**Six-axis arm for 220 kg, on a pedestal, with a tine gripper**

**Who needs it**
- Plants that stack board, trays and flat cartons; they buy through system integrators.
- Lifting by hand is too heavy and too high. One arm must serve tables and stacks all round it.

**Load and reach**
- 220 kg at the wrist flange, gripper included; at least 80 kg left for the load
- 2,666 mm from the upright axis to the wrist centre
- Loads 1,200 × 1,000 mm, up to 200 mm high, carried level
- Set-down from 0.5 to 2.9 m above the floor, with the load's middle 2.3 m from the upright axis
- Slip sheets up to 1 kg must come off the stack

**Pace and duty**
- Swing, shoulder and elbow at 90°/s or more; wrist axes at 130°/s or more
- A full 360° swing
- 6,000 h of mixed stacking before a drive is overhauled
- Positions kept through a year without power

**What it meets**
- Slatted tables up to 1,000 mm wide, with gaps 75 mm wide and 25 mm high at 255 mm pitch
- Wrist flange ISO 9409-1-160-6-M10
- 400 V three-phase, 8 kW averaged over a cycle; air at 6 bar
- A separate control cabinet with the amplifiers

**Limits**
- Foot within 1,050 × 1,050 mm
- 1,900 kg complete
- IP54
- If control fails, end stops must halt the swing and the shoulder once, at rated load, reach and speed

**Making**
- 500 arms a year; pedestals and grippers to order, in smaller lots
- The maker casts, machines and folds sheet. It has no gear grinder, and its machining centre is too short for the longest castings.

The designer's answer:

**What the shoulder has to hold**

The links are 312 mm out to the shoulder, 1,075 mm up the lower arm, then 1,255 mm along the forearm with a 250 mm offset. Stretched out, that is 312 + 1,075 + √(1,255² + 250²) = 2,666.7 mm.

The gripper's middle lies 492 mm ahead of the wrist centre when it hangs level. The 220 kg therefore ask 220 × 9.81 × (2.355 + 0.492) = 6,140 N m at the shoulder. The links bring the total to about 11,800 N m, an estimate to be confirmed by weighing. This load case governs the arm.

**Choices that fix the layout**

| Question | Taken | Rejected, and why |
|---|---|---|
| Height | Pedestal; the arm's base stands at 1,576 mm | With a pedestal 1,000 mm high, the load's underside reaches only 2.69 m at 2.3 m radius |
| Wrist motors | At the elbow, with three shafts through the forearm | At the wrist, 31.5 kg moves out by about 1.2 m and adds 370 N m, which takes nearly all that the shoulder motor has in hand |
| Shoulder relief | None | A balancer giving 5,000 N m on a 0.2 m lever needs 25 kN, and room where the swing motor and harness lie |
| Tines | Slide in from both sides | Pivoted at rod height, their tips dip about 170 mm; the tables leave 25 mm |
| Swing stop | Dog and sliding block | A 36 mm dog at 272 mm radius loses at least 7.6° against a fixed block |

At 2.3 m radius the pedestal gives set-down heights from 0.42 to 3.26 m. The lower limit comes from the lower arm, which stops 10° above level.

**Six axes against their drives**

Bought servo motors with brakes drive two-stage cycloidal reducers. The reducers' angular-contact main bearings are also the joints' bearings; J5 has a ball bearing opposite as well.

| Axis | Static need, N m | Motor through gears, N m | Reducer rated, N m | Speed, °/s | Motor, rpm |
|---|---|---|---|---|---|
| J1 | none | 5,780 | 4,000 | 120 | 3,085 |
| J2 | 11,800 | 48 × 254.5 = 12,200 | 7,000 | 105 | 4,454 |
| J3 | 5,400 | 37.5 × 193.9 = 7,270 | 4,900 | 110 | 3,555 |
| J4 | up to 1,060, load turned aside | 1,790 | 1,600 | 145 | 3,025 |
| J5 | 220 × 9.81 × 0.492 = 1,060 | 1,840 | 1,500 | 145 | 3,104 |
| J6 | none, load level | 1,030 | 784 | 220 | 2,645 |

The shoulder motor may run to 4,500 rpm and the others to 4,000. The shoulder brake holds 72 × 254.5 = 18,300 N m.

The J2 reducer allows 17,500 N m at peak, but its 7,000 N m are a mean over the cycle for 6,000 h. At full stretch all the time it would last 6,000 × (7,000/11,800)^(10/3), about 1,050 h. A mixed cycle is estimated at 6,800 N m, which gives 6,600 h.

**Three shafts in one forearm**

The shafts are 63.5, 41.3 and 22.2 mm across, one inside the other, with 1.6 mm between them. The innermost turns at 36.7 × 49 = 1,800 rpm. Free over about 0.9 m, it would whirl near 3,300 rpm.

Spur pairs at the elbow take part of each ratio. This keeps spur gears under 10 m/s and mitre gears under 5 m/s, which matters because no gear can be ground after hardening. The spur gears are therefore hobbed last, from tempered steel. The mitre gears are case-hardened and superfinished, and each is set by its own shim.

**Stops that survive a run-in**

- **Swing.** The slider moves 43 mm each way, so the dog passes 180° in both directions. Peak torque presses with 10,000/0.272 = 37 kN. Two annealed stainless straps, each 18 × 6.35 mm at the waist, yield from about 49 kN. They then stretch to absorb an estimated 8.4 kJ.
- **Shoulder.** Peak torque presses on a 90 × 50 mm polyurethane pad with 17,500/0.239 = 73 kN, or about 17 MPa. An estimated 6.5 kJ run-in crushes the 60 mm pad by about 40 mm.
- **Elbow.** Its pads bear the drive's peak torque only. The controller's monitored limits must brake it first.

**Getting under the load**

Ten tines, 55 × 9.53 mm, stand at 255 mm pitch and pass the table's gaps. Their tips stand 575 mm from the middle when open and 255 mm when closed, so a 1,000 mm load rests on 245 mm at each side. Side plates 1,120 mm apart guide it. The blocks that carry these plates leave 238 mm above the tines.

With 100 kg on ten tips, more than the gripper's own mass leaves for the load, each tine bends with 98 N × 412 mm = 40 N m, or 72 MPa across its lower screw holes. Each jaw hangs on two 25.4 mm rods, which see 490 × 0.391/2 = 96 N m, or 71 MPa at their tapped ends, from the load.

The rods are 1,277 mm long. Open, they still fill the far bush; closed, they end 12 mm short of the opposite rail. A 40 mm cylinder pulls each jaw in with 630 N at 6 bar. Check valves lock its air if the supply fails.

**Pieces and how they are made**

| Pieces | Material | Process, and what it asks of the shape |
|---|---|---|
| Base, turret, lower arm, elbow housing, wrist housings | Ductile iron | Sand casting; 1.5° draft on most walls, 4 mm stock on seats |
| Forearm tube, gear cover | Aluminium A356 | Sand casting; light, far from the shoulder |
| Pedestal | Mild steel S235 | Cut, folded and welded; top machined afterwards |
| Covers and connector box | Steel DC01 | Laser-cut and folded |
| Spur gears, shafts | 42CrMo4 | Turned and hobbed |
| Mitre gears | 16MnCr5 | Turned, teeth milled, case-hardened |
| Beams, rails, deck | Aluminium 6061-T6 | Laser-cut, drilled |
| Tines | Stainless steel 304 | Laser-cut, folded |

At 500 a year patterns pay and dies do not. The lower arm is too long for the machining centre, so it lies cornerwise on the router; the faces that its reducers seat on are then ground to make J2 and J3 parallel.

**Cables through a turning base**

The harness rises through a 76 mm tube in J1. It twists 180° over about 490 mm, or 370°/m, so motor power runs in loose single cores and signals in thin torsion cables. Clamps hold it on both sides of J2 and J3. A conduit outside the forearm feeds the gripper.

**Assembly and service**

1. Screw the J1 reducer into the turret and lower both onto the base, which stands on trestles; then add the swing motor.
2. Add the shoulder reducer, lower arm and shoulder motor.
3. Load the forearm's shafts from behind, close the motor plate and hang the unit on the arm.
4. Shim the wrist on the bench and plug it onto the splines, then fit the four elbow motors.
5. Pull in the harness, set the arm on its pedestal and bolt on the gripper.

A 10 mm gauge pin finds each axis's zero. The backup cell comes out with the connector box's lid.

**Check against the brief**

| Target | Verdict |
|---|---|
| 220 kg at 2,666 mm | To be tested: on estimated link masses the shoulder motor holds it with 3 % in hand; J2 and J3 exceed their reducers' rated means at full stretch; if weighing brings J2 above 12,200 N m, it needs a larger motor |
| 80 kg for the load | 85 to 90 kg, with the gripper estimated at 130 to 135 kg; to be weighed |
| Load size | Met: 1,120 mm between the side plates for 1,000, 238 mm under their blocks for 200, 709 mm from the middle to the end plate for 600 |
| Set-down 0.5 to 2.9 m | Met: 0.42 to 3.26 m |
| Slip sheets | To be tested; four 32 mm cups on one jaw |
| Speeds | 105°/s and 145°/s at the slowest, within the motors' speed limits; at full load to be tested, once the shoulder motor's torque curve shows 46 N m at 3,818 rpm (90°/s) |
| Full swing | Met: ±180° |
| 6,000 h | To be tested; about 6,600 h for J2 in the mixed cycle; the other axes' mean torques must still be worked out |
| One year without power | Met: 8.5 Ah / 0.6 mA = 14,000 h, against 8,760 h |
| Table gaps | Empty tines leave 10 mm at each side and 15 mm in height; their sag under load is to be tested, after a sum that includes the rods: 98 N at its tip bends the tine alone by about 10 mm |
| Wrist flange | Met: ISO 9409-1-160-6-M10, six M10 on 160 mm |
| Control cabinet | Not in the model yet; it must hold the six amplifiers and the stop circuit |
| 8 kW average | To be tested; lifting at full stretch and speed takes 21.6 kW for a moment, so the cycle's mean must be calculated first |
| Foot | Met: 936 × 940 mm of 1,050 × 1,050 |
| 1,900 kg | Estimated at 1,660 to 1,675 kg; to be weighed |
| IP54 | To be tested |
| Run-in stops | To be tested; straps or pads are renewed afterwards. Before release both must be sized for motors that still drive, which adds at least 37 kN × 75 mm = 2.8 kJ to the swing and 73 kN × 40 mm = 2.9 kJ to the shoulder |

Weak spots still open:
- Constant work at full stretch wears out the shoulder reducer early; the buyer must state its share, and a large one needs bigger reducers for J2 and J3.
- The cups and feeler hang up to 132 mm below the tines, so the space beside a table must be clear; the buyer has yet to confirm it, or both must retract.
- The outside conduit winds up as J4 rolls; its full ±360° with the gripper connected is to be tested, once the length it needs is known.

design.py (build123d, millimetres) builds the pieces and their assembly, and ends with product, the parts list, where each made piece names the folder of its shop programs. Its other words: bodies: what moves as one, the first standing still; joins: how the copies of a body hold; joints: a tree, each at 0 in the pose drawn; holds_by: the pair that keeps a setting, or hand, or load; stops: copies that meet at the end of a range; couples: gears, screws, belts and cables; followers: pushed along until they touch; order: each copy with the way it comes from, and how far; show: about six seconds of the product at work; stands: false if it is held, hung or bolted down; mounted: what a wall, door or bench holds; pushed: stays until it is moved on; yearly: how many are made in a year; spec: the ratings, loads, sizes and flows of such a product; drives: what moves each axis; tools: tool points with their payload; harnesses: wires and cables with their ends, holds and runs, cut to length; tolerances: datums, sizes and fits that matter, by piece. Part 1 of 6:

FILE: design.py
"""Six-axis arm for 220 kg at 2666 mm, on a welded pedestal, with a sliding tine gripper.

Each link has its own frame: x forward, y to the robot's left, z up, with the lower arm upright and the forearm level.
"""
import math
from bisect import bisect
from collections import namedtuple
from functools import cache
from itertools import accumulate

from build123d import *


# ---------------------------------------------------------------- kinds of feature
# "way" is the side that the tool comes from.
WAY = {"+X": (1, 0, 0), "-X": (-1, 0, 0), "+Y": (0, 1, 0), "-Y": (0, -1, 0), "+Z": (0, 0, 1), "-Z": (0, 0, -1)}
Seat = namedtuple("Seat", "way floor d depth cored boss fit ramp", defaults=(0, 0, False, False))  # a round face or bore; a fit has a lead-in, or a ramp where an O-ring enters
Pad = namedtuple("Pad", "way corners depth")  # a face that reaches PAD_REACH beyond its corners
Channel = namedtuple("Channel", "way start end width depth under", defaults=(False,))  # a straight slot, open at both ends, by the middle of its floor; under: the foot of a T-slot
Holes = namedtuple("Holes", "way mouths d depth thread head reamed pitch", defaults=(0, None, False, None))  # head: counterbore, d and depth
Sheet = namedtuple("Sheet", "way level t outline windows flanges radius", defaults=((), (), 0))  # flanges fold toward way
Flange = namedtuple("Flange", "start end outline windows", defaults=((),))
Round = namedtuple("Round", "start outside inside nose", defaults=((), None))  # steps along z: (diameter, where it ends); nose: a cone at the +z end, how deep and how long
Teeth = namedtuple("Teeth", "module count start end play", defaults=(0.04,))  # play: taken off a tooth's thickness
Mitre = namedtuple("Mitre", "module count width")
Reducer = namedtuple("Reducer", "flange spigot back thick face case_pcd case_count case_screw bore carrier out_pcd out_count out_screw race seal crank sun hollow planet")
Motor = namedtuple("Motor", "square flange pilot pcd screw stator brake cap cap_d rotor shaft length key")
Buffer = namedtuple("Buffer", "along across t screw holes", defaults=(0, ()))  # a polyurethane pad; one with screws has a steel plate


def ring(way, centre, pcd, count, start=None):
    """Points on a bolt circle; half a pitch off the first axis unless start is given."""
    first = 180 / count if start is None else start
    return [polar(way, centre, pcd / 2, first + 360 * k / count) for k in range(count)]


def polar(way, centre, radius, angle):
    u, v = radius * math.cos(math.radians(angle)), radius * math.sin(math.radians(angle))
    return tuple(c + s for c, s in zip(centre, {"X": (0, u, v), "Y": (u, 0, v), "Z": (u, v, 0)}[way[-1]]))


def level(points, axis, value):
    """The same points, moved onto another plane."""
    return [tuple(value if a == axis else c for a, c in zip("XYZ", p)) for p in points]


def beside(angle, offset, *runs):
    """Points on a line that runs out at an angle, and passes so far to the left of the axis."""
    return [tuple(Vector(run, offset).rotate(Axis.Z, angle))[:2] for run in runs]


def fourfold(u, v):
    return [(u, v), (-u, v), (-u, -v), (u, -v)]


def oblong(u0, u1, v0, v1, corner=0):
    return [(u0, v0, corner), (u1, v0, corner), (u1, v1, corner), (u0, v1, corner)]


def tip_circle(teeth):
    return teeth.module * (teeth.count + 2)


def tapped(way, mouths, size, length, head=None):
    """Blind threads, tapped one pitch and drilled three pitches deeper."""
    return Holes(way, mouths, size, length + 3 * PITCH[size], length + PITCH[size], head)


# ---------------------------------------------------------------- standards
PITCH = {3: 0.5, 4: 0.7, 5: 0.8, 6: 1, 8: 1.25, 10: 1.5, 12: 1.75, 16: 2, 20: 2.5, 24: 3}
CLEAR = {3: 3.4, 4: 4.5, 5: 5.5, 6: 6.6, 8: 9, 10: 11, 12: 13.5, 16: 17.5, 20: 22, 24: 26}  # ISO 273
CAP = {3: (5.5, 2.5), 4: (7, 3), 5: (8.5, 4), 6: (10, 5), 8: (13, 6), 10: (16, 8), 12: (18, 10), 16: (24, 14), 20: (30, 17), 24: (36, 19)}  # ISO 4762 head and key
WELD_NUT = {4: (9, 3.5, 6), 5: (10, 4, 7), 6: (11, 5, 8)}  # DIN 929: across flats, height, hole
WASHER = {6: (6.4, 12, 1.6), 8: (8.4, 16, 1.6), 16: (17, 30, 3), 20: (21, 37, 3)}  # ISO 7089
BEARINGS = {5903: (17, 30, 18), 6001: (12, 28, 8), 6004: (20, 42, 12), 6007: (35, 62, 14), 6202: (15, 35, 11), 6803: (17, 26, 5), 6805: (25, 37, 7), 6816: (80, 100, 10),
            6822: (110, 140, 16), 6908: (40, 62, 12), 6912: (60, 85, 13)}  # ISO 15
LISTED_BEARINGS = (6001, 6202, 6805)
NEEDLE_BEARINGS = (5903,)  # NKIA, DIN 5429-2: needles bear the radial load, and a row of balls at the far end the thrust
SEALED_BEARINGS = (6004, 6803, 6908)  # they close the gaps between the three shafts of the wrist
SHEET, PLATE = 3.04, 6.35
STOCK, DRAFT = 4, 1.5  # on castings
LEAD_IN, SLIP, TIGHT, PAD_REACH = 0.5, 0.04, 0.012, 25
PRESSURE_ANGLE, MITRE_PLAY, SPLINE_PLAY = 20, 0.08, 0.02
ZERO_PIN = 10  # a gauge pin through two reamed holes finds the zero of each axis
CORD, GROOVE_W, GROOVE_H = 2.5, 3.4, 1.95  # O-rings and their grooves, ISO 3601
RAMP, RAMP_ANGLE = 2.5, 20  # its mouth is 0.7 wider than the O-ring that it squeezes in
PLUG = 10  # grease plugs, DIN 906 M10 x 1
BUFFER_PLATE = 4  # the steel under a pad's screws
FOAM, FOAM_GAP = 2.4, WASHER[6][2]  # gaskets are drawn free; washers in their holes stop the squeeze at a third
FOAM_OVER = (FOAM - FOAM_GAP) / 2

# ---------------------------------------------------------------- axes and pose
SHOULDER_OUT, SHOULDER_UP, LOWER_ARM, ELBOW_OFFSET, FOREARM, FLANGE = 312, 630, 1075, 250, 1255, 250
SWIVEL, SHOULDER, ELBOW, BEND = -3, 119, 32, 73
J2_RANGE, J3_RANGE, OVERRUN = (10, 155), (-80, 190), 1.5
NECK_ANGLE, GRIPPER_OUT = 45, 492

# ---------------------------------------------------------------- motors and reducers
LARGE = Motor(176, 20, 114.3, 200, 12, 190, 245, 280, 90, 112, 35, 70, (10, 8, 50))
LONG = LARGE._replace(stator=220, brake=275, cap=310)
SMALL = Motor(130, 12, 110, 145, 8, 135, 170, 198, 76, 82, 24, 65, (8, 7, 45))
PILOT_H, SHAFT_SHOULDER, END_WASHER_T = 5, 8, 4
LARGE_END_WASHER, SMALL_END_WASHER = (Round(0, [(d, END_WASHER_T)], [(CLEAR[8], END_WASHER_T)]) for d in (44, 28.5))
R1 = Reducer(440, 370, 15, 30, 95, 408, 16, 16, 346, 310, 250, 12, 16, 22, 12, 116, 120, 128, 12)
R2 = Reducer(395, 335, 77, 35, 43, 365, 20, 12, 310, 280, 215, 18, 16, 24, 12, 93, 57, 54, 14)
R3 = Reducer(370, 310, 67, 38, 46, 340, 16, 12, 285, 255, 215, 12, 16, 22, 12, 87, 57, 54, 14)
R4 = Reducer(238, 200, 25, 35, 75, 219, 12, 10, 182, 164, 124, 9, 12, 18, 9, 62, 68, 70, 10)
R5 = Reducer(222, 186, 22, 24, 48, 204, 12, 8, 168, 150, 112, 9, 12, 14, 7, 50, 35, 24, 9)
R6 = Reducer(190, 156, 20, 20, 40, 173, 12, 8, 142, 128, 80, 12, 10, 11, 6, 42, 28, 24, 8)
CASE_PILOT, CARRIER_PROUD, CARRIER_PILOT, ECCENTRIC, POST_ANGLE = 12, 8, 5, 1, 19
REDUCTION = {1: 35.6, 2: 254.5, 3: 193.9, 4: 50.4, 5: 53, 6: 49}
# The sun of J2 and J3 has 38 teeth of module 1.5, with 5.2 of rim over the keyway; its nose lies under their roots, and passes the planets' tips by 2.
INPUT_GEAR = Round(SHAFT_SHOULDER, [(R2.sun, 41), (50, LARGE.length + 1)], [(LARGE.shaft, LARGE.length + 1)])


def case_seats(way, face, reducer, cored):
    """Pilot, room and threads for a reducer's case."""
    deep = reducer.back + reducer.planet + 4
    below = lambda depth: tuple(c - depth * w for c, w in zip(face, WAY[way]))
    return [Seat(way, below(deep), reducer.spigot - 2, deep, cored),
            Seat(way, below(CASE_PILOT + 2), reducer.spigot, CASE_PILOT + 2, reducer.spigot - 2, fit=True, ramp=True),
            tapped(way, ring(way, face, reducer.case_pcd, reducer.case_count), reducer.case_screw, 2 * reducer.case_screw)]


def cored_seats(way, face, reducer):
    """Pilot and threads only, where the room behind them is cast, 6 clear of the planets."""
    room, pilot, threads = case_seats(way, face, reducer, 0)
    return [pilot._replace(cored=reducer.spigot - 2 * STOCK, floor=tuple(c - 2 * w for c, w in zip(pilot.floor, WAY[way])), depth=pilot.depth + 2), threads]


def carrier_seat(way, face, reducer, cored=0):
    return Seat(way, face, reducer.carrier, CARRIER_PILOT, cored, fit=True)


def plug_hole(way, mouths, wall, head=None):
    return Holes(way, mouths, PLUG, wall, min(wall, 14), head, pitch=1)


# ---------------------------------------------------------------- pedestal
PEDESTAL_H, FOOT_T, TOP_T, TOP_STOCK, GUSSET_T = 1570, 19.05, 31.4, 31.75, 31.75
COLUMN_X, COLUMN_Y, COLUMN_T, COLUMN_BEND = 300, 310, 9.53, 20
COLUMN_H = PEDESTAL_H - FOOT_T - TOP_T
COLUMN_FLAT = COLUMN_X - COLUMN_T - COLUMN_BEND
COLUMN_LEG = oblong(0, COLUMN_H, 0, COLUMN_Y - COLUMN_T - COLUMN_BEND)
COLUMN_HALF = Sheet("+Y", -COLUMN_Y, COLUMN_T, oblong(-COLUMN_FLAT, COLUMN_FLAT, 0, COLUMN_H), (),
                    [Flange((COLUMN_FLAT, 0), (COLUMN_FLAT, COLUMN_H), COLUMN_LEG), Flange((-COLUMN_FLAT, COLUMN_H), (-COLUMN_FLAT, 0), COLUMN_LEG)], COLUMN_BEND)
FOOT_PLATE = Sheet("+Z", 0, FOOT_T, oblong(-468, 468, -470, 470, 20))
FOOT_PLATE_CUTS = [Holes("+Z", [(x, y, FOOT_T) for x, y in fourfold(400, 130) + fourfold(130, 405)], 26, FOOT_T),
                   Holes("+Z", [(0, 0, FOOT_T)], 60, FOOT_T)]  # vent
GUSSET = Sheet("-Y", GUSSET_T / 2, GUSSET_T, [(0, 0), (158, 0), (158, 18), (18, 510), (0, 510)])
GUSSET_X, GUSSET_Y = 248, 262

# ---------------------------------------------------------------- base
BASE_X, BASE_Y, BASE_FOOT, BASE_CORNER = 290, 293, 44, 36
TURRET_UNDER, J1_FACE = 260, 288
J1_CARRIER = J1_FACE - R1.face
BASE_CEILING = J1_CARRIER - 30
FOOT_TOP = BASE_FOOT + 2
BASE_DRUM = [(0, 20), (240, 20), (222, 190, 200), (221.4, 205), (219, 207), (218, 236, 5), (192, 236, 4), (190, J1_CARRIER + CARRIER_PILOT + STOCK), (0, J1_CARRIER + CARRIER_PILOT + STOCK)]
BASE_ROOM = [(0, -STOCK), (222, -STOCK), (206, BASE_CEILING - STOCK, 25), (40, BASE_CEILING - STOCK), (38, 240), (0, 240)]
DRUM_BOSSES, DRUM_BOSS = [polar("Z", (0, 0, 0), 222, angle) for angle in (-32, 32)], [(0, FOOT_TOP - 1), (58, FOOT_TOP - 1), (46, FOOT_TOP + 4, 10), (28, 160, 4), (0, 160)]
DRUM_BOSS_SCREWS = [polar("Z", (0, 0, 160), 235, angle) for angle in (-32, 32)]
FOOT_RELIEF = 10
PORT_X, PORT_H, PORT_Y = 116, 162, 294  # the two side ports
PORT_OPENING = oblong(-80, 80, 32, 124, 16)
DUCT_Y, DUCT_H, DUCT_END = 150, 182, -335
DUCT_OPENING = oblong(-122, 122, 36, 160, 20)
BASE_SCREWS = [(x, y, BASE_FOOT) for x, y in fourfold(185, 258) + fourfold(255, 188)]
BASE_DOWELS = [(262, y, 0) for y in (-110, 110)]
EYES = [(x, y, BASE_FOOT) for x, y in fourfold(256, 256)]
CLAMP_SPAN, CLIP_SPAN, CLAMP_W, CLAMP_SUNK = 52, 26, 30, 7
CLAMPS = {"Trunk clamp": (CLAMP_SPAN, 29, 71, 25.4), "Arm clamp": (CLAMP_SPAN, 29, 71, 20), "Bracket clamp": (CLAMP_SPAN, 29, 71, 17.2),
          "Conduit clamp": (CLAMP_SPAN, 29, 71, 34.5), "Hose clamp": (CLIP_SPAN, 16.5, 42, 14)}  # DIN 3015-1, groups 5 and 2: span, height, length, bore
P_CLIP_BORE, P_CLIP_T, P_CLIP_DROP = 13, 1.2, 20  # DIN 3016
BASE_CLAMP = (-262, 0, 100)
BASE_CLAMP_SCREWS = ring("Z", BASE_CLAMP, CLAMP_SPAN, 2)
STOP_AT, STOP_W, STOP_L = (-277, 0, DUCT_H - 2), 72, 280
STOP_SCREWS, STOP_PINS, J1_ZERO = ring("Z", STOP_AT, 228, 2), ring("Z", STOP_AT, 184, 2), [(-304, -70, 0)]
BOX_SCREWS = [(DUCT_END, y, 102 + z) for y, z in fourfold(136, 52)]
EARTH_SCREW, EARTH_WASHER, EARTH_RING = (DUCT_END, 20, 169.5), (6.4, 11, 0.7), 1
BASE_PLUG = (85, 0, BASE_CEILING)
COVER_SCREWS = [(x, PORT_Y, 78 + z) for x, z in fourfold(93, 57)]
TUBE_SCREWS = ring("Z", (0, 0, BASE_CEILING), 106, 4)
BASE_CUTS = [Pad("-Z", [(x - 20, y, 0) for x, y in fourfold(300, 280)], STOCK),
             Pad("-Z", [(BASE_X + 4 + x, y, FOOT_RELIEF) for x, y in fourfold(4, 50)], FOOT_RELIEF),
             Seat("-Z", (0, 0, BASE_CEILING), 284, STOCK + 1, 80),
             Seat("-Z", (0, 0, J1_CARRIER + 10), 90, J1_CARRIER + 10 - BASE_CEILING, 76, fit=True, ramp=True),
             tapped("-Z", TUBE_SCREWS, 5, 10), tapped("-Z", BASE_CLAMP_SCREWS, 6, 12),
             Holes("-Z", BASE_DOWELS, 16, 20, reamed=True),
             Seat("+Z", (0, 0, J1_CARRIER + CARRIER_PILOT), 376, STOCK + 1, 90),
             carrier_seat("+Z", (0, 0, J1_CARRIER), R1, 90),
             Seat("+Z", (0, 0, J1_CARRIER - 3), 184, 3, 90),  # leads the grease to its drain
             Pad("+Z", [(STOP_AT[0] - 18 + x, y, STOP_AT[2]) for x, y in fourfold(31, STOP_L / 2)], STOCK),
             Holes("+Z", ring("Z", (0, 0, J1_CARRIER), R1.out_pcd, R1.out_count), CLEAR[16], 30),
             plug_hole("-Z", [BASE_PLUG], 30),
             Holes("+Z", level(BASE_SCREWS, "Z", BASE_FOOT + 3), CLEAR[20], BASE_FOOT + 3, head=(42, 3)),
             Holes("+Z", level(EYES, "Z", BASE_FOOT + 3), 24, BASE_FOOT + 3, BASE_FOOT + 3, (50, 3)),
             Holes("+Z", STOP_SCREWS, 12, 21, 21), Holes("+Z", STOP_PINS, 16, 15, reamed=True), tapped("+Z", DRUM_BOSS_SCREWS, 12, 19),
             tapped("-X", BOX_SCREWS, 8, 16), tapped("-X", [EARTH_SCREW], 6, 12),
             tapped("+Y", COVER_SCREWS, 6, 12), tapped("-Y", level(COVER_SCREWS, "Y", -PORT_Y), 6, 12)]
TOP_PLATE = Sheet("-Z", TOP_STOCK - TOP_T, TOP_STOCK, oblong(-310, 310, -320, 320, 6))
TOP_PLATE_CUTS = [Pad("+Z", [(x, y, 0) for x, y in fourfold(300, 310)], TOP_STOCK - TOP_T),
                  Holes("+Z", level(BASE_SCREWS, "Z", 0), 20, TOP_T, TOP_T), Holes("+Z", BASE_DOWELS, 16, 16, reamed=True),
                  Holes("+Z", [(0, 0, 0)], 20, TOP_T)]  # drains what comes down the cable tube
LEVEL_PAD = Sheet("+Z", 0, PLATE, [(-58, 10, 5), (10, -58, 5), (62, -58, 5), (62, 62, 30), (-58, 62, 5)])
LEVEL_PAD_AT = (220, 223)
LEVEL_PAD_CUTS = [Holes("+Z", [(x - LEVEL_PAD_AT[0], y - LEVEL_PAD_AT[1], PLATE) for x, y, z in BASE_SCREWS[::4]], 24, PLATE)]
SIDE_COVER = Sheet("+Y", PORT_Y, SHEET, oblong(-104, 104, 10, 146, 4))
SIDE_COVER_CUTS = [Holes("-Y", COVER_SCREWS, 7, SHEET)]
COVER_GASKET = Sheet("+Y", PORT_Y - FOAM_OVER, FOAM, SIDE_COVER.outline, [PORT_OPENING])
COVER_GASKET_CUTS = [Holes("-Y", level(COVER_SCREWS, "Y", COVER_GASKET.level), 12.5, FOAM)]
BOX_GASKET = Sheet("-X", DUCT_END + FOAM_OVER, FOAM, oblong(-149, 149, 29, 179, 10), [DUCT_OPENING])
BOX_GASKET_CUTS = [Holes("+X", level(points, "X", BOX_GASKET.level), d, FOAM) for points, d in ((BOX_SCREWS, 16.5), ([EARTH_SCREW], 12.5))]
BASE_FOAM = 9.5  # squeezed to the level pads
BASE_GASKET = Sheet("+Z", -PLATE, BASE_FOAM, [(246, -246, 245), (246, 246, 245), (-78, 246, 240), (-307, 86, 25), (-307, -86, 25), (-78, -246, 240)],
                    [[(226, -226, 225), (226, 226, 225), (-72, 226, 220), (-216, 125, 12), (-216, -125, 12), (-72, -226, 220)]])
CABLE_TUBE = Round(-8, [(120, 0), (90 - SLIP, 12), (90 - 2 * GROOVE_H, 12 + GROOVE_W), (90 - SLIP, 242)], [(76.2, 242)], (2.5, 7))  # its nose opens the lip of the seal, DIN 3760
TUBE_SEAL = (90, 110, 12)
DUCT_ROOM, DUCT_WELL = oblong(16 - DUCT_Y, DUCT_Y - 16, 18, 159, 16), oblong(-288, -150, -70, 70, 20)
DUCT_SEAL = Sheet("+X", -238, 12, [(-70.5, 2.5), (70.5, 2.5), (70.5, 17.5), *oblong(15.5 - DUCT_Y, DUCT_Y - 15.5, 17.5, 159.5, 16.5)[1:], (15.5 - DUCT_Y, 17.5, 16.5), (-70.5, 17.5)])  # shuts the box off where the cables lie still
DUCT_SEAL_CUTS = [Holes("-X", [(DUCT_SEAL.level, 0, BASE_CLAMP[2] - CLAMPS["Trunk clamp"][1])], CLAMPS["Trunk clamp"][3], DUCT_SEAL.t)]
CABLE_TUBE_CUTS = [Holes("-Z", level(TUBE_SCREWS, "Z", -8), CLEAR[5], 8)]

# The stop of J1. The dog pushes a slider along a greased T-slot, and 1 degree past 180 the slider meets the pad of an end block.
# Two soft stainless straps tie that block to the one that bears on the far end. They take the peak torque (37 kN) unharmed and yield from 49 kN;
# at rated load, reach and speed (8.4 kJ) they stretch by 75, or 30 %, at 137 kN at most
SLOT_W, SLOT_H, SLOT_NECK, SLOT_FLOOR, STOP_TOP, SLOT_PLAY = 50, 30, 34, 200, 240, 0.2
SLOT_MID, SLIDER_W = SLOT_FLOOR + SLOT_H / 2, SLOT_W - 2 * SLOT_PLAY
SLOT_ENDS = level(ring("Z", STOP_AT, STOP_L, 2), "Z", SLOT_FLOOR)
STOP_BLOCK = [(STOP_AT[0] + x, y, 2) for x, y in fourfold(STOP_W / 2, STOP_L / 2)]
STOP_SUNK = 12.5
STOP_BLOCK_CUTS = [Channel("+Z", *SLOT_ENDS, SLOT_NECK, STOP_TOP - SLOT_FLOOR), Channel("+Z", *SLOT_ENDS, SLOT_W, SLOT_H, under=True),
                   Holes("+Z", level(STOP_SCREWS, "Z", SLOT_FLOOR), CLEAR[12], SLOT_FLOOR - STOP_AT[2], head=(20, STOP_SUNK)),
                   Holes("+Z", level(STOP_PINS, "Z", SLOT_FLOOR), 16, SLOT_FLOOR - STOP_AT[2], reamed=True), Holes("+Z", level(J1_ZERO, "Z", STOP_TOP), ZERO_PIN, 7, reamed=True)]
# Slider, end blocks and straps, from the middle of the slot
SLIDER_L, SLIDER_LUG, SLIDER_TOP, SLIDER_FOOT = 164, 40, 42.5, SLOT_H / 2 - SLOT_PLAY
SLIDER_SIDE = [(SLIDER_L / 2, -SLIDER_FOOT, 2), (SLIDER_L / 2, SLIDER_FOOT, 2), (SLIDER_LUG / 2, SLIDER_FOOT, 9), (SLIDER_LUG / 2, SLIDER_TOP, 2)]
STOP_SLIDER = SLIDER_SIDE + [(-y, z, radius) for y, z, radius in SLIDER_SIDE[::-1]]
SLOT_LIP = STOP_TOP - SLOT_FLOOR - SLOT_H
STOP_SLIDER_CUTS = [Channel(way, *ring("Z", (WAY[way][0] * (SLOT_NECK / 2 - SLOT_PLAY), 0, (SLOT_H + SLOT_LIP) / 2), 2 * SLIDER_LUG, 2), SLOT_LIP + 2 * SLOT_PLAY, (SLOT_W - SLOT_NECK) / 2) for way in ("+X", "-X")]
STOP_END_W, STOP_END_H, STOP_END_L, STOP_NOSE = STOP_W + 1, 44, 40, 5
STOP_END, STOP_END_NOSE = ([(x, z, 2) for x, z in fourfold(u, v)] for u, v in ((STOP_END_W / 2, STOP_END_H / 2), (SLIDER_W / 2, SLIDER_FOOT)))
STRAP_EYE, STRAP_WAIST = (STOP_L + STOP_END_L) / 2, 18
STRAP_SCREWS = {way: ring("Z", (WAY[way][0] * STOP_END_W / 2, 0, 0), 2 * STRAP_EYE, 2) for way in ("+X", "-X")}
STOP_END_CUTS = [tapped(way, mouths[:1], 16, 25) for way, mouths in STRAP_SCREWS.items()]
STRAP_END = [(STRAP_EYE - 36, STRAP_WAIST / 2, 15), (STRAP_EYE - 18, 24, 10), (STRAP_EYE + 30, 24, 12)]
STOP_STRAP = Sheet("+X", STOP_END_W / 2, PLATE, [(u * y, v * z, radius) for u, v in fourfold(1, 1) for y, z, radius in STRAP_END[::-u * v]])
STOP_STRAP_CUTS = [Holes("-X", STRAP_SCREWS["+X"], 17, PLATE)]
J1_BUFFER = Buffer(48, 28, 10)
SLIDER_TRAVEL = (STOP_L - SLIDER_L) / 2 - STOP_NOSE - J1_BUFFER.t
DOG_D, DOG_RADIUS = 36, 272
STOP_DOG = Round(-32, [(DOG_D + 0.04, 18)])

# Connector box, a channel with two sides welded on, and its lid, plate and hood
BOX_Y, BOX_BOTTOM, BOX_TOP, BOX_BACK, FOLD = 240, 22, 255, -470, 4
BOX_INSIDE, BOX_Z0, BOX_Z1, BOX_WALL = BOX_Y - SHEET, BOX_BOTTOM + SHEET + FOLD, BOX_TOP - SHEET - FOLD, DUCT_END - BOX_BACK - SHEET - FOLD
LID_AT, LID_OPENING = (-393, 150, BOX_TOP), (30, 55)
LID_Y, LID_X = BOX_INSIDE + LID_AT[1], DUCT_END - SHEET - FOLD - LID_AT[0]
CONNECTOR_BOX = Sheet("-X", DUCT_END, SHEET, oblong(-BOX_INSIDE, BOX_INSIDE, BOX_Z0, BOX_Z1), [oblong(-120, 120, 42, 158, 20)],
                      [Flange((-BOX_INSIDE, BOX_Z0), (BOX_INSIDE, BOX_Z0), oblong(0, 2 * BOX_INSIDE, 0, BOX_WALL)),
                       Flange((BOX_INSIDE, BOX_Z1), (-BOX_INSIDE, BOX_Z1), oblong(0, 2 * BOX_INSIDE, 0, BOX_WALL), [[(LID_Y + y, LID_X + x, 8) for y, x in fourfold(*LID_OPENING[::-1])]])], FOLD)
BOX_SIDE = Sheet("-Y", BOX_Y, SHEET, [(BOX_BACK, BOX_BOTTOM), (DUCT_END, BOX_BOTTOM, SHEET + FOLD), (DUCT_END, BOX_TOP, SHEET + FOLD), (BOX_BACK, BOX_TOP)])
PLATE_SCREWS = [(BOX_BACK + 20, BOX_Y, z) for z in (60, 138, 216)]
BOX_SIDE_CUTS = [Holes("+Y", PLATE_SCREWS, 6, SHEET)]
LID_SCREWS = [(LID_AT[0] + x, LID_AT[1] + y, BOX_TOP) for x, y in fourfold(39, 66)]
BOX_LID = Sheet("+Z", BOX_TOP + FOAM_GAP, SHEET, [(LID_AT[0] + x, LID_AT[1] + y, 6) for x, y in fourfold(50, 77)])
LID_GASKET = Sheet("+Z", BOX_TOP - FOAM_OVER, FOAM, BOX_LID.outline, [[(LID_AT[0] + x, LID_AT[1] + y, 8) for x, y in fourfold(*LID_OPENING)]])
LID_GASKET_CUTS = [Holes("-Z", level(LID_SCREWS, "Z", LID_GASKET.level), 12.5, FOAM)]
BOARD_SIZE, BOARD_T, STANDOFF_H = (96, 130), 1.6, 10
BOARD_AT = (-395, -160, BOX_BOTTOM + STANDOFF_H)
BOARD_HOLES = fourfold(43, 60)
# The encoders' backup cell hangs under the lid and comes out with it
CELL_D, CELL_L, CELL_AXIS, CELL_HOLDER, CELL_FLOOR = 26, 50, 19, (31, 62, 23), 2.5  # size C, IEC 60086 R14
CELL_AT = (*LID_AT[:2], BOX_LID.level + SHEET - STANDOFF_H)
CELL_HOLES = ring("Z", (0, 0, 0), 32, 2)
CELL_STANDOFFS = [(CELL_AT[0] + x, CELL_AT[1] + y, CELL_AT[2] + STANDOFF_H) for x, y, z in CELL_HOLES]
BOX_LID_CUTS = [Holes("-Z", level(LID_SCREWS, "Z", BOX_LID.level), 7, SHEET), Holes("+Z", CELL_STANDOFFS, 4.2, SHEET)]
BOARD_SCREWS = [(BOARD_AT[0] + x, BOARD_AT[1] + y, BOX_BOTTOM) for x, y in BOARD_HOLES]
CONNECTOR_BOX_CUTS = [Holes("+X", BOX_SCREWS, CLEAR[8], SHEET), Holes("+X", [EARTH_SCREW], 7, SHEET), Holes("-Z", BOARD_SCREWS, 4.2, SHEET),
                      Holes("+Z", LID_SCREWS, WELD_NUT[6][2], SHEET)]
HEAVY_SOCKETS, HEAVY_SPANS = [(BOX_BACK, y, 140) for y in (100, -130)], (130, 103)  # power and encoders, sizes 24 B and 16 B
INSERT_DEPTH, PLUG_LENGTH, EARTH_BAR_X = 8, 110, 14
HEAVY_SCREWS, PLUG_LOCKS = [fourfold(16, span / 2) for span in HEAVY_SPANS], [ring("Z", (0, 0, 28), span, 2) for span in HEAVY_SPANS]
SIGNAL_SOCKET, AIR_INLET, BOND_SCREW = (BOX_BACK, 20, 110), (BOX_BACK, -30, 110), (BOX_BACK, 185, 190)
PLATE_Y = BOX_INSIDE - FOAM_GAP
PLATE_FLAT = PLATE_Y - SHEET - FOLD
PLATE_Z0, PLATE_Z1 = BOX_BOTTOM + SHEET + FOAM_GAP, BOX_TOP - SHEET - FOAM_GAP
PLATE_LIP = oblong(0, PLATE_Z1 - PLATE_Z0, 0, 22)
FOAM_TAPE = (25, 2 * (BOX_Y - SHEET), FOAM)  # under and over the plate's edge
LIP_TAPE = (15, FOAM, BOX_TOP - BOX_BOTTOM - 2 * (SHEET + FOAM))  # beside its lips
CONNECTOR_PLATE = Sheet("+X", BOX_BACK, SHEET, oblong(-PLATE_FLAT, PLATE_FLAT, PLATE_Z0, PLATE_Z1),
                        [[(y + u, z + v, 3) for u, v in fourfold(18, span / 2 - 10.5)] for (x, y, z), span in zip(HEAVY_SOCKETS, HEAVY_SPANS)],
                        [Flange((PLATE_FLAT, PLATE_Z0), (PLATE_FLAT, PLATE_Z1), PLATE_LIP), Flange((-PLATE_FLAT, PLATE_Z1), (-PLATE_FLAT, PLATE_Z0), PLATE_LIP)], FOLD)
SOCKET_SCREWS = [(x, y + u, z + v) for (x, y, z), corners in zip(HEAVY_SOCKETS, HEAVY_SCREWS) for u, v in corners]
CONNECTOR_PLATE_CUTS = [Holes("-X", [SIGNAL_SOCKET, AIR_INLET], 16.5, SHEET), Holes("-X", SOCKET_SCREWS, WELD_NUT[4][2], SHEET), Holes("-X", [BOND_SCREW], WELD_NUT[6][2], SHEET),
                        Holes("+Y", level(PLATE_SCREWS, "Y", PLATE_Y), WELD_NUT[5][2], SHEET), Holes("-Y", level(PLATE_SCREWS, "Y", -PLATE_Y), WELD_NUT[5][2], SHEET)]
HOOD_L, HOOD_Y = 155, PLATE_FLAT - SHEET - FOLD - 2
HOOD_CHEEK = [(0, 0), (HOOD_L, 0), (HOOD_L, 33, 3), (58, 96, 3), (0, 96)]
HOOD = Sheet("-Z", PLATE_Z1, SHEET, oblong(BOX_BACK - HOOD_L, BOX_BACK, -HOOD_Y, HOOD_Y), (),
             [Flange((BOX_BACK, HOOD_Y), (BOX_BACK - HOOD_L, HOOD_Y), HOOD_CHEEK),
              Flange((BOX_BACK - HOOD_L, -HOOD_Y), (BOX_BACK, -HOOD_Y), [(HOOD_L - p[0], *p[1:]) for p in HOOD_CHEEK[::-1]])], FOLD)

# ---------------------------------------------------------------- turret
TURRET_TOP, SHELF_TOP, GUARD_Y, SIDE_PAD_Y = 402, 312, 292, 236
J1_WHEEL, J1_PINION = Teeth(2, 130, 333, 353), Teeth(2, 30, 47, 71)
J1_MOTOR = (0, J1_WHEEL.count + J1_PINION.count, TURRET_TOP)
J2_MOTOR, J2_FACE = (SHOULDER_OUT, 14, SHOULDER_UP), (SHOULDER_OUT, -105, SHOULDER_UP)
TURRET_DRUM = [(0, TURRET_UNDER - STOCK), (252, TURRET_UNDER - STOCK), (252, 292, 6), (226, 300, 8), (222, 338, 10), (150, 372, 30), (90, 384, 10), (84, TURRET_TOP + STOCK), (0, TURRET_TOP + STOCK)]
TURRET_ROOM = [(0, TURRET_UNDER - STOCK), (217, TURRET_UNDER - STOCK), (216, 284), (181, 284), (180, 316), (143, 316), (142, 359, 4), (41, 359), (41, TURRET_TOP + 10), (0, TURRET_TOP + 10)]
UPRIGHT = [(SHOULDER_OUT, SHOULDER_UP, 200), (150, 325, 26), (200, 312, 26)]  # circles that its outline runs round: x, z, radius
UPRIGHT_BACK, BOWL_RIM, BOWL_SLOPE = -100, 60, 12
BOWL = [(SHOULDER_OUT, SHOULDER_UP, 169), (176, 372, 16), (214, 372, 16)]
HEEL = [(56, 402, 6), (56, 366), (150, 330), (150, 480), (123, 480), (119, 404, 45)]  # leads the back of the upright into the drum
TOE = [(200, 290), (262, 290), (262, 296.5), (222, 298, 12), (262, 333), (200, 333)]
TURRET_WINDOW = [(182, 466, 10), (184, 404, 12), (226, 404, 12), (226, 440, 8)]
NECK_ROOM, NECK_ROOM_Y = [(178, 376, 10), (218, 362, 10), (296, 426, 8), (266, 442, 20), (216, 450, 20), (168, 480, 7)], (-62, -18)  # the neck is a closed box; its core lies in the window
BOWL_FLOOR = J2_MOTOR[1] + STOCK
TURRET_COVER = Sheet("-Y", BOWL_FLOOR + SHEET, SHEET, [(166, 510, 5), (174, 376, 5), (206, 376, 5), (296, 440, 5), (296, 502, 5)])
TURRET_COVER_SCREWS = [(x, BOWL_FLOOR, z) for x, z in ((177, 499), (188, 387), (286, 448))]
TURRET_COVER_CUTS = [Holes("-Y", TURRET_COVER_SCREWS, 7, SHEET)]
NAME_PLATE = Sheet("-Y", TURRET_COVER.level + 0.76, 0.76, oblong(186, 248, 410, 498, 3))
# At rated load, reach and speed, 6.5 kJ with the fall crush a pad by 40, at 160 kN in the mean (140 MPa); the buttress yields through at 550 kN
J2_BUFFER = Buffer(90, 50, 60, 8, ((-25, 0), (25, 0)))
BUTTRESS_X, BUTTRESS_Y, BUTTRESS_Z = (215, 315), -245, 391
BUTTRESS = oblong(BUTTRESS_X[0] - 2 * STOCK, BUTTRESS_X[1] + 2 * STOCK, BUTTRESS_Z - 31, BUTTRESS_Z + 30, 6)
J2_BUFFER_INSET = 3  # from the end of the buttress, so that the flank of the arm's lug passes the pad
J2_BUFFER_SEAT = J2_BUFFER_INSET + J2_BUFFER.along + 1
J2_BUFFERS = {way: (x, BUTTRESS_Y + J2_BUFFER.along / 2 + J2_BUFFER_INSET, BUTTRESS_Z) for way, x in zip(("-X", "+X"), BUTTRESS_X)}
J2_BUFFER_SCREWS = {way: [(x, y + u, z + v) for u, v in J2_BUFFER.holes] for way, (x, y, z) in J2_BUFFERS.items()}
FRONT_LUG = [(322, 404), (486, 436, 5), (436, 522), (322, 450)]
J2_ZERO, EAR_FACE = (-194, 114), J2_FACE[1] - STOCK  # from the axis, with the lower arm upright
ZERO_EAR = [(SHOULDER_OUT + J2_ZERO[0], SHOULDER_UP + J2_ZERO[1], 15), (145, 709, 8), (161, 742, 8)]
MOTOR_PAD = oblong(-97, 97, 322, TURRET_TOP + STOCK + 4, 10)
SIDE_PADS = [oblong(x - 50, x + 50, 280, 332, 12) for x in (-105, 105)]
UPPER_PAD, UPPER_PAD_Y = oblong(-165, -85, 312, 346, 5), 214
SHELF = [(-324, 62, 20), (-326, 0), (-321, -170, 40), (-205, -325, 30), (-88, -325, 20), (-78, 0), (-82, 62)]
SHELF_UNDER = 278
ZERO_PLATE = Sheet("+Y", SHELF[0][1], 1.52, [(258, 264, 2), (277, 264), (280, 270), (283, 264), (302, 264, 2), (302, 304, 2), (258, 304, 2)])  # its notch sights the zero of J1 before the pin goes in
ZERO_PLATE_SCREWS = ring("Y", (-280, ZERO_PLATE.level, 295), 26, 2, 0)
ZERO_PLATE_CUTS = [Holes("-Y", ZERO_PLATE_SCREWS, CLEAR[4], ZERO_PLATE.t)]
SHELF_HOLES = [(-303, -140, SHELF_TOP + 9), (-262, -215, SHELF_TOP + 9), (-215, -280, SHELF_TOP + 9)]  # for the fixture, then for cable ties
DOG_TAB = oblong(230, 302, TURRET_UNDER - STOCK, 299, 5)
TURRET_CLAMP, TURRET_CLAMP_TURN = (-150, -279, SHELF_TOP), -25
TURRET_CLAMP_SCREWS = ring("Z", TURRET_CLAMP, CLAMP_SPAN, 2, TURRET_CLAMP_TURN + 90)
POST_SCREWS = [(-292, y, SHELF_TOP) for y in (-28, 28)]
GUARD_SCREWS = [(x, GUARD_Y, 384) for x in (-62, 0, 62)]
TURRET_PLUGS = [(-110, -60, 372), polar("Y", J2_MOTOR, 106, 0)]
TURRET_CUTS = [Seat("-Z", (0, 0, TURRET_UNDER), 614, STOCK + 1, 430),
               Seat("-Z", (0, 0, J1_FACE), R1.flange + 2, J1_FACE - TURRET_UNDER, 358),
               *case_seats("-Z", (0, 0, J1_FACE), R1, 266),
               Seat("-Z", (0, 0, TURRET_TOP + 10), 94, 55, 78),
               Seat("-Z", (0, 0, 377), 140, 18, 94, fit=True),
               Seat("-Z", (0, 0, 391), 110, 14, 94, fit=True),
               Holes("+Z", SHELF_HOLES, 9, SHELF_TOP + 9 - SHELF_UNDER),
               Holes("+Z", level(J1_ZERO, "Z", SHELF_TOP + 9), ZERO_PIN, SHELF_TOP + 9 - SHELF_UNDER, head=(16, 5), reamed=True),
               Seat("-Z", (DOG_RADIUS, 0, TURRET_UNDER - STOP_DOG.start), DOG_D, -STOP_DOG.start, fit=True),
               Pad("+Z", [(x, y, TURRET_TOP) for x, y in ((-78, 92), (78, 92), (78, 255), (-78, 255))], STOCK + 5),
               Seat("+Z", (0, J1_MOTOR[1], TURRET_TOP - 7), LARGE.pilot, 7, fit=True),
               Seat("+Z", TURRET_CLAMP, 84, 8),
               Pad("+Z", [(-290 + x, y, SHELF_TOP) for x, y in fourfold(30, 45)], 10),
               tapped("+Z", ring("Z", J1_MOTOR, LARGE.pcd, 4), 12, 22), tapped("+Z", TURRET_CLAMP_SCREWS, 6, 12), tapped("+Z", POST_SCREWS, 8, 16),
               Holes("+Z", level(TURRET_PLUGS[:1], "Z", 380), PLUG, 22, 22, (20, 8), pitch=1),
               Seat("-Y", J2_FACE, 404, STOCK + 1, 322),
               *cored_seats("-Y", J2_FACE, R2),
               *[Pad(way, [(x, BUTTRESS_Y + J2_BUFFER_SEAT / 2 + u, z + v) for u, v in fourfold(J2_BUFFER_SEAT / 2 - PAD_REACH, 40)], 2 * STOCK) for way, (x, y, z) in J2_BUFFERS.items()],
               *[tapped(way, mouths, J2_BUFFER.screw, 14) for way, mouths in J2_BUFFER_SCREWS.items()],
               Holes("-Y", [(ZERO_EAR[0][0], EAR_FACE, ZERO_EAR[0][1])], ZERO_PIN, 20, reamed=True),
               Seat("+Y", J2_MOTOR, 244, STOCK + 1, 100), Seat("+Y", (SHOULDER_OUT, J2_MOTOR[1] - 21, SHOULDER_UP), LARGE.pilot, 21, 100, fit=True),
               tapped("+Y", TURRET_COVER_SCREWS, 6, 11), tapped("+Y", ZERO_PLATE_SCREWS, 4, 8),
               Pad("+Y", [(x, GUARD_Y, 366 + z) for x, z in fourfold(80, 26)], STOCK),
               Holes("+Y", ring("Y", J2_MOTOR, LARGE.pcd, 4), 12, 20, 20), tapped("+Y", GUARD_SCREWS, 8, 16), plug_hole("+Y", TURRET_PLUGS[1:], 20),
               *[tapped(way, [(x + dx, s * SIDE_PAD_Y, 312) for x in pads for dx in (-24, 0, 24)], 10, 14) for way, s, pads in (("+Y", 1, (-105, 105)), ("-Y", -1, (105,)))]]
CENTRE_GEAR = Round(287, [(110, 303), (R1.sun - 1, 319), (160, J1_WHEEL.start), (118 - SLIP, 360), (110 + TIGHT, 376)], [(96, 376)])
J1_WHEEL_BLANK = Round(J1_WHEEL.start, [(264, J1_WHEEL.end)], [(118, J1_WHEEL.end)])
J1_WHEEL_SCREWS = ring("Z", (0, 0, J1_WHEEL.end), 141, 6)
J1_WHEEL_CUTS = [Holes("+Z", J1_WHEEL_SCREWS, CLEAR[8], 20, head=(14.5, 9))]
J1_PINION_BLANK = Round(SHAFT_SHOULDER, [(52, J1_PINION.start), (64, J1_PINION.end)], [(LARGE.shaft, J1_PINION.end)])
GUARD_T, GUARD_FOLD = 4.76, 6
MOTOR_GUARD = Sheet("-Y", GUARD_Y + GUARD_T, GUARD_T, [(-96, 368), (88, 368, 4), (88, 680, 4), (388, 680, 4), (388, 716), (-232, 716), (-232, 696, 4), (-96, 628)], (),
                    [Flange((-96, 615), (-96, 385), oblong(0, 230, 0, 200), [oblong(26, 70, 104, 152, 5), oblong(120, 170, 104, 152, 5)]),
                     Flange((388, 716), (-232, 716), [(0, 0), (620, 0), (620, 165, 4), (490, 165, 4), (490, 25, 4), (0, 25)])], GUARD_FOLD)
MOTOR_GUARD_CUTS = [Holes("-Y", GUARD_SCREWS, CLEAR[8], GUARD_T)]
POST_X, POST_FOLD = -238, 8
POST_CLAMP = (POST_X - PLATE, 0, 485)
POST_CLAMP_SCREWS = ring("X", POST_CLAMP, CLAMP_SPAN, 2, 0)
POST_Z0 = SHELF_TOP + PLATE + POST_FOLD
CLAMP_POST = Sheet("-X", POST_X, PLATE, [(-42, POST_Z0), (42, POST_Z0), (42, 503, 6), (-42, 503, 6)], (),
                   [Flange((-42, POST_Z0), (42, POST_Z0), [(0, 0), (84, 0), (84, 56, 6), (0, 56, 6)])], POST_FOLD)
CLAMP_POST_CUTS = [Holes("-Z", POST_SCREWS, CLEAR[8], PLATE), Holes("-X", POST_CLAMP_SCREWS, 6, PLATE, PLATE)]

# ---------------------------------------------------------------- lower arm
J3_MOTOR, J3_FACE = (0, -46, 0), (0, -155, 0)
ARM_OUTSIDE, ARM_PARTING, ARM_WALL, HUB_FLOOR, SPOT_FACE = -300, -245, 17, 30, 3
HUBS = [(0, J2_FACE[1] - R2.face, 0), (0, J3_FACE[1] - R3.face, LOWER_ARM)]  # where the carriers seat
HUB_RADII = [186, 158]
# Sections: along the arm, back, front, outside, inside, fullness, parting.
ARM_ROWS = [(z, back, front, outside, inside, 6, ARM_PARTING) for z, back, front, outside, inside in [
    (10, -165, 176, -288, -160), (90, -142, 196, -290, -156), (170, -114, 208, -291, -155), (260, -93, 207, -292, -156), (450, -78, 187, -292, -166),
    (620, -73, 172, -292, -186), (800, -73, 164, -291, -200), (930, -82, 156, -290, -206), (1010, -100, 150, -289, -209), (1070, -118, 144, -288, -212)]]
ARM_LUG = [(120, -60), (185, -12), (262, 44, 14), (252, 88, 14), (190, 190), (120, 190)]
ARM_LUG_INNER = [(ARM_LUG[0][0], ARM_LUG[2][1]), *ARM_LUG[2:]]  # inside the parting the lug ends behind the striker's face, out of the pad's way
ARM_LUG_Y = (-274, -218)
ARM_PIPS = [(oblong(152, 172, 186, 206, 9), -166, -152), (oblong(88, 106, 866, 930, 8), -214, -198)]  # cast on the inner face: outline, root and top
ARM_TAPS = [(x, -155, 241) for x in (75, 95)]
J2_STRIKERS = [beside(OVERRUN - J2_RANGE[0], BUTTRESS_X[1] + J2_BUFFER.t - SHOULDER_OUT - 1.5, 160, 264) + [(266, 62, 10), (234, 106, 20), (150, 140)],
               beside(-OVERRUN - J2_RANGE[1], BUTTRESS_X[0] - J2_BUFFER.t - SHOULDER_OUT + 1.5, 60, 264) + [(-310, 65, 10), (-245, 116, 20), (-80, 196)]]
STRIKER_RIB, STRIKER_RIB_T = [(-252, 71), (-167, -29), (-120, 20), (-120, 128)], 45
STRIKER_TOP = -153
HUB_OPENING, HUB_COVER_D, HUB_COVER_PCD = 250, 290, 272
HUB_RELIEF = (174, 3)  # cast under the middle of each carrier
ARM_CLAMPS = [(-10, ARM_OUTSIDE, z) for z in (340, 810)]
J3_STOP_AT, J3_STOP_H, J3_STOP_SIZE = (0, -198, LOWER_ARM - 226), 66, (88, 60)
J3_STOP = [(x, J3_STOP_AT[2] + z, 2) for x, z in fourfold(J3_STOP_SIZE[0] / 2, J3_STOP_SIZE[1] / 2)]
J3_STOP_SCREWS = ring("Y", J3_STOP_AT, 44, 2, 0)
J3_STOP_PINS = ring("Y", J3_STOP_AT, 36, 2)
J3_BUFFER = Buffer(56, 56, 25, 6, ((0, -18), (0, 18)))  # the peak torque presses with 54 kN, 19 MPa
J3_BUFFERS = {way: (WAY[way][0] * J3_STOP_SIZE[0] / 2, J3_STOP_AT[1] + 37, J3_STOP_AT[2]) for way in ("-X", "+X")}
J3_BUFFER_SCREWS = {way: [(x, y + u, z + v) for u, v in J3_BUFFER.holes] for way, (x, y, z) in J3_BUFFERS.items()}
J3_ZERO_Y = -142  # with the forearm in line with the lower arm
J3_STOP_CUTS = [Holes("+Y", level(J3_STOP_SCREWS, "Y", J3_STOP_AT[1] + J3_STOP_H), CLEAR[16], J3_STOP_H, head=(26, 17)), Holes("-Y", J3_STOP_PINS, 12, 17, reamed=True),
                *[tapped(way, mouths, J3_BUFFER.screw, 9) for way, mouths in J3_BUFFER_SCREWS.items()],
                Holes("+Z", [(0, J3_ZERO_Y, J3_STOP_AT[2] + J3_STOP_SIZE[1] / 2)], ZERO_PIN, J3_STOP_SIZE[1], reamed=True)]

HUB_CUTS = [[Seat("+Y", (x, y + CARRIER_PILOT, z), r.carrier + 32, STOCK, HUB_RELIEF[0]), carrier_seat("+Y", (x, y, z), r, HUB_RELIEF[0]),
             Seat("-Y", (x, ARM_OUTSIDE, z), HUB_COVER_D + 10, STOCK, HUB_OPENING), Seat("-Y", clamp, 112, STOCK),
             Holes("-Y", ring("Y", (x, y - HUB_FLOOR - SPOT_FACE, z), r.out_pcd, r.out_count), CLEAR[16], HUB_FLOOR + SPOT_FACE, head=(26, SPOT_FACE)),
             plug_hole("-Y", [(x, y - HUB_FLOOR - SPOT_FACE, z)], HUB_FLOOR + SPOT_FACE),
             tapped("-Y", ring("Y", (x, ARM_OUTSIDE, z), HUB_COVER_PCD, 6) + ring("Y", clamp, CLAMP_SPAN, 2, 0), 6, 11)]
            for (x, y, z), r, clamp in zip(HUBS, (R2, R3), ARM_CLAMPS)]
HUB_CUTS[1] += [Seat("+Y", J3_STOP_AT, 140, STOCK + 3), Holes("+Y", J3_STOP_SCREWS, 16, 36, 30), Holes("+Y", J3_STOP_PINS, 12, 16, reamed=True)]
HUB_CUTS[0] += [Holes("+Y", [(114, -153, 198)], 20, 22),  # opens the hollow beam
                tapped("+Y", ARM_TAPS, 6, 9),
                Holes("+Y", [(J2_ZERO[0], STRIKER_TOP, J2_ZERO[1])], ZERO_PIN, STRIKER_TOP - ARM_PARTING, reamed=True)]
LOWER_ARM_CUTS = HUB_CUTS[0] + HUB_CUTS[1]
HUB_COVER = Sheet("+Z", 0, SHEET, fourfold(HUB_COVER_D / 2, HUB_COVER_D / 2))  # the square that the disc is cut from
HUB_COVER_CUTS = [Holes("-Z", ring("Z", (0, 0, 0), HUB_COVER_PCD, 6), 7, SHEET)]

# ---------------------------------------------------------------- elbow housing
GEARBOX_BACK, GEARBOX_FLOOR, GEARBOX_FRONT, MOTOR_PLATE_T, GEARBOX_SHOULDER, RIB_TOP = 133, 242, 272, 19.05, 232, 70
WRIST_MOTOR_FACE = GEARBOX_BACK - MOTOR_PLATE_T
# The spur stages take enough of the ratio that, at the axes' full speeds, no spur gear runs over 10 m/s and no mitre gear over 5.
WHEEL = {4: Teeth(2, 77, 186, 204), 5: Teeth(2, 63, 162, 180), 6: Teeth(2, 53, 138, 156)}
PINION = {4: Teeth(2, 31, 71, 91), 5: Teeth(2, 26, 47, 66), 6: Teeth(2, 36, 23, 43)}
MOTOR_ANGLE = {4: 143, 5: 58, 6: -58}


def axis_at(x):
    return (x, 0, ELBOW_OFFSET)


WRIST_MOTORS = {j: polar("X", axis_at(WRIST_MOTOR_FACE), WHEEL[j].count + PINION[j].count, MOTOR_ANGLE[j]) for j in WHEEL}
ELBOW_DISC = [(0, J3_FACE[1] - STOCK), (185, J3_FACE[1] - STOCK), (185, -112, 6), (173, -104, 8), (170, -56, 16), (128, J3_MOTOR[1] + STOCK), (0, J3_MOTOR[1] + STOCK)]
GEARBOX = [(118, 99, 12), (118, 402, 12), (-165, 402, 12), (-165, 262, 12), (-120, 232, 20), (-72, 174, 60), (-22, 146, 10), (-22, 99, 10)]  # its flange: y, z
GEARBOX_ROOM = [(*WRIST_MOTORS[6][1:], 49), (*WRIST_MOTORS[5][1:], 43), (-90.5, 328.5, 60), (0, ELBOW_OFFSET, 89)]
GEARBOX_WALL = 13
ELBOW_NECK = oblong(-128, -80, -72, 100, 14)
ELBOW_BACK, ELBOW_OUTER, ELBOW_STEP, ELBOW_INNER, ELBOW_BLEND = GEARBOX_BACK + 8, -154, -108, -52, 15
ELBOW_SHOULDER = [(ELBOW_OUTER, 42, 12), (ELBOW_INNER, 42, 12), (ELBOW_INNER, 138, ELBOW_BLEND), (0, 138, 60), (50, 165),
                  (-85, 303), (-114, 262, 25), (ELBOW_OUTER, 262, 12)]  # it flares into the nose above and below
ELBOW_WEBS = [(140, ELBOW_OUTER, ELBOW_STEP), (118, ELBOW_STEP, ELBOW_INNER)]  # they blend the shoulder's back into the disc's rim and drum: height, from, to
ELBOW_WEB, ELBOW_THROAT = oblong(78, ELBOW_BACK, -60, 30), [(60, 13), (ELBOW_BACK, 0, ELBOW_BLEND), (ELBOW_BACK, 40), (60, 40)]
J3_STRIKE, J3_STRIKER_Y = J3_STOP_SIZE[0] / 2 + J3_BUFFER.t, (-120, -190)  # the lugs that meet the pads square on
J3_STRIKERS = [beside(-90 - J3_RANGE[0] + OVERRUN, J3_STRIKE, 192, 258) + [(266, 80, 6), (200, 80, 6)], beside(270 - J3_RANGE[1] - 6, -J3_STRIKE, 258, 194) + [(166, 150, 6), (186, 215, 6)]]
RIM_PADS = (180, 250)  # the first has the zero hole
RIM_PAD = oblong(170, 192, -14, 14, 3)
GEARBOX_BOSSES = [(256, 0, 362), (214, 40, 397)]
ELBOW_POCKET = [(165, -74), (228, -114)]  # how high and how deep
ELBOW_RIB = oblong(-100, RIB_TOP + STOCK + 4, -74, -38, 6)
ELBOW_CLAMP_ANGLE = 228
ELBOW_CLAMP = polar("X", axis_at(GEARBOX_FRONT), 146, ELBOW_CLAMP_ANGLE)
ELBOW_CLAMP_SCREWS = ring("X", ELBOW_CLAMP, CLAMP_SPAN, 2, ELBOW_CLAMP_ANGLE)
DRESS_CLIP = (GEARBOX_SHOULDER, -108, 352)
DRESS_CLIP_SCREWS = ring("X", DRESS_CLIP, CLAMP_SPAN, 2, 0)
DRESS_TURN, DRESS_RISE, DRESS_HALF = 140, 45, 27  # the bracket aims the conduit forward and away from the forearm
CONDUIT_BRACKET = Sheet("+Z", 0, GUARD_T, [(-30, -DRESS_HALF), (76, -DRESS_HALF), (76, 0, 6), (30, DRESS_HALF, 6), (-30, DRESS_HALF, 6)], (),
                        [Flange((-30, -DRESS_HALF), (76, -DRESS_HALF), [(0, 0), (106, 0), (106, 30, 6), (64, 72, 6), (44, 72, 6), (0, 28, 6)])], GUARD_FOLD)
CONDUIT_CLAMP = (45, -DRESS_HALF - GUARD_FOLD, 52)
CONDUIT_BRACKET_CUTS = [Holes("-Z", ring("Z", (0, 0, 0), CLAMP_SPAN, 2, -DRESS_TURN), 7, GUARD_T), Holes("+Y", ring("Y", CONDUIT_CLAMP, CLAMP_SPAN, 2, DRESS_RISE + 90), 6, GUARD_T, GUARD_T)]
GEARBOX_SCREWS = [(GEARBOX_BACK, y, z) for y, z in [(107, 113), (107, 250), (107, 389), (-14, 394), (-154, 392), (-124, 250), (-60, 176), (-8, 112)]]
GEARBOX_DOWELS = [(GEARBOX_BACK, 108, 212), (GEARBOX_BACK, -103, 230)]
FOREARM_SCREWS = ring("X", axis_at(GEARBOX_FRONT), 150, 12)
BRACKET_SCREWS = [(x, RIB_TOP, -56) for x in (165, 250)]
ELBOW_PLUGS = [polar("Y", J3_MOTOR, 106, 180), (192, 104, 195), (192, 100, 305)]
FOREARM_PILOT = 120
ELBOW_CUTS = [Seat("-Y", J3_FACE, R3.flange + 6, STOCK + 1, 298),
              *cored_seats("-Y", J3_FACE, R3),
              Seat("+Y", J3_MOTOR, 244, STOCK + 1, 100), Seat("+Y", (0, J3_MOTOR[1] - 21, 0), LARGE.pilot, 21, 100, fit=True),
              Pad("+Y", [(206 + x, RIB_TOP, -56 + z) for x, z in fourfold(50, 2)], 2 * STOCK),
              Holes("+Y", ring("Y", J3_MOTOR, LARGE.pcd, 4), 12, 20, 20), tapped("+Y", BRACKET_SCREWS, 6, 12), plug_hole("+Y", ELBOW_PLUGS[:1], 20),
              Holes("+Y", [(x, y + 4, z) for x, y, z in ELBOW_PLUGS[1:]], PLUG, 16, 16, (22, 4), pitch=1),
              Pad("-X", [(GEARBOX_BACK, y, z) for y, z in [(105, 112), (105, 392), (-152, 392), (-152, 262), (-108, 244), (-62, 194), (-8, 152), (-8, 112)]], STOCK),
              Seat("-X", axis_at(GEARBOX_FLOOR), 110, STOCK + 1, 66),
              Seat("-X", axis_at(GEARBOX_FRONT - 3), 76, 27, 66),
              Holes("-X", level(FOREARM_SCREWS, "X", GEARBOX_FLOOR - STOCK), CLEAR[12], GEARBOX_FRONT - GEARBOX_FLOOR + STOCK, head=(20, STOCK)),
              Seat("-X", axis_at(260), 85, 18, 76, fit=True),
              tapped("-X", GEARBOX_SCREWS, 6, 14), Holes("-X", GEARBOX_DOWELS, 6, 10, reamed=True),
              Seat("+X", axis_at(GEARBOX_FRONT), 212, STOCK + 1, 66),
              Seat("+X", axis_at(GEARBOX_FRONT - 5), FOREARM_PILOT, 5, 76, fit=True),
              tapped("+X", ELBOW_CLAMP_SCREWS + DRESS_CLIP_SCREWS, 6, 12), tapped("+Z", GEARBOX_BOSSES, 6, 9),
              Holes("-X", [(-RIM_PAD[1][0], J3_ZERO_Y, 0)], ZERO_PIN, 16, reamed=True)]
MOTOR_PLATE = Sheet("+X", WRIST_MOTOR_FACE, MOTOR_PLATE_T, GEARBOX)
MOTOR_PLATE_CUTS = [*[Seat("+X", (WRIST_MOTOR_FACE - 1, y, z), SMALL.pilot, MOTOR_PLATE_T + 1, fit=True) for x, y, z in WRIST_MOTORS.values()],
                    Seat("+X", axis_at(125), 37, 8, fit=True), Seat("+X", axis_at(123), 31, 2),
                    Holes("+X", GEARBOX_DOWELS, 6, 11, reamed=True),
                    Holes("-X", level(GEARBOX_SCREWS, "X", WRIST_MOTOR_FACE), CLEAR[6], MOTOR_PLATE_T, head=(11, 7)),
                    Holes("-X", [p for at in WRIST_MOTORS.values() for p in ring("X", at, SMALL.pcd, 4)], 8, MOTOR_PLATE_T, MOTOR_PLATE_T)]
BRACKET_FRONT = 283
BRACKET_X1 = BRACKET_FRONT - SHEET - FOLD
ELBOW_BRACKET = Sheet("-Y", RIB_TOP + SHEET, SHEET, [(140, -68, 4), (BRACKET_X1, -68), (BRACKET_X1, 25), (BRACKET_X1 - 8, 25), (BRACKET_X1 - 8, 92, 4), (140, 92, 4)], (),
                      [Flange((BRACKET_X1, -68), (BRACKET_X1, 25), [(0, 0), (93, 0), (93, 90, 4), (0, 90, 4)])], FOLD)
TOOL_SOCKET, TOOL_AIR, TOOL_PLUG_L = (BRACKET_FRONT, 38, -18), (BRACKET_FRONT, 0, -18), 68
BRACKET_CLAMP = (215, RIB_TOP + SHEET, 50)
BRACKET_CLAMP_SCREWS = ring("Y", BRACKET_CLAMP, CLAMP_SPAN, 2)
ELBOW_BRACKET_CUTS = [Holes("-Y", BRACKET_SCREWS, 7, SHEET), Holes("+X", [TOOL_SOCKET, TOOL_AIR], 16.5, SHEET), Holes("+Y", BRACKET_CLAMP_SCREWS, WELD_NUT[6][2], SHEET)]

# ---------------------------------------------------------------- forearm and its three shafts (along z, from the elbow)
J4_FACE = 967
FOREARM_SKIN = [(100, GEARBOX_FRONT - 4 - STOCK), (99, 300, 100), (84, 450, 400), (82, 880, 40), (118, 922, 14), (119, J4_FACE + STOCK)]
FOREARM_ROOM = [(38, GEARBOX_FRONT - 4 - STOCK), (39, 286, 4), (58, 292, 6), (60, 312, 10), (80, 330, 20), (70, 450, 400), (70, 884, 20), (78, 896, 3), (34, 897), (34, 911), (95, 912, 8), (95, J4_FACE + STOCK)]
J4_SEAL, J4_SEAL_FACE = (60, 80, 8), 909
GEARBOX_SEAL, SEAL_TRACK = (68, 85, 8), Round(260, [(68, 285)], [(60, 285)], (2, 4))
J4_ZERO = 127
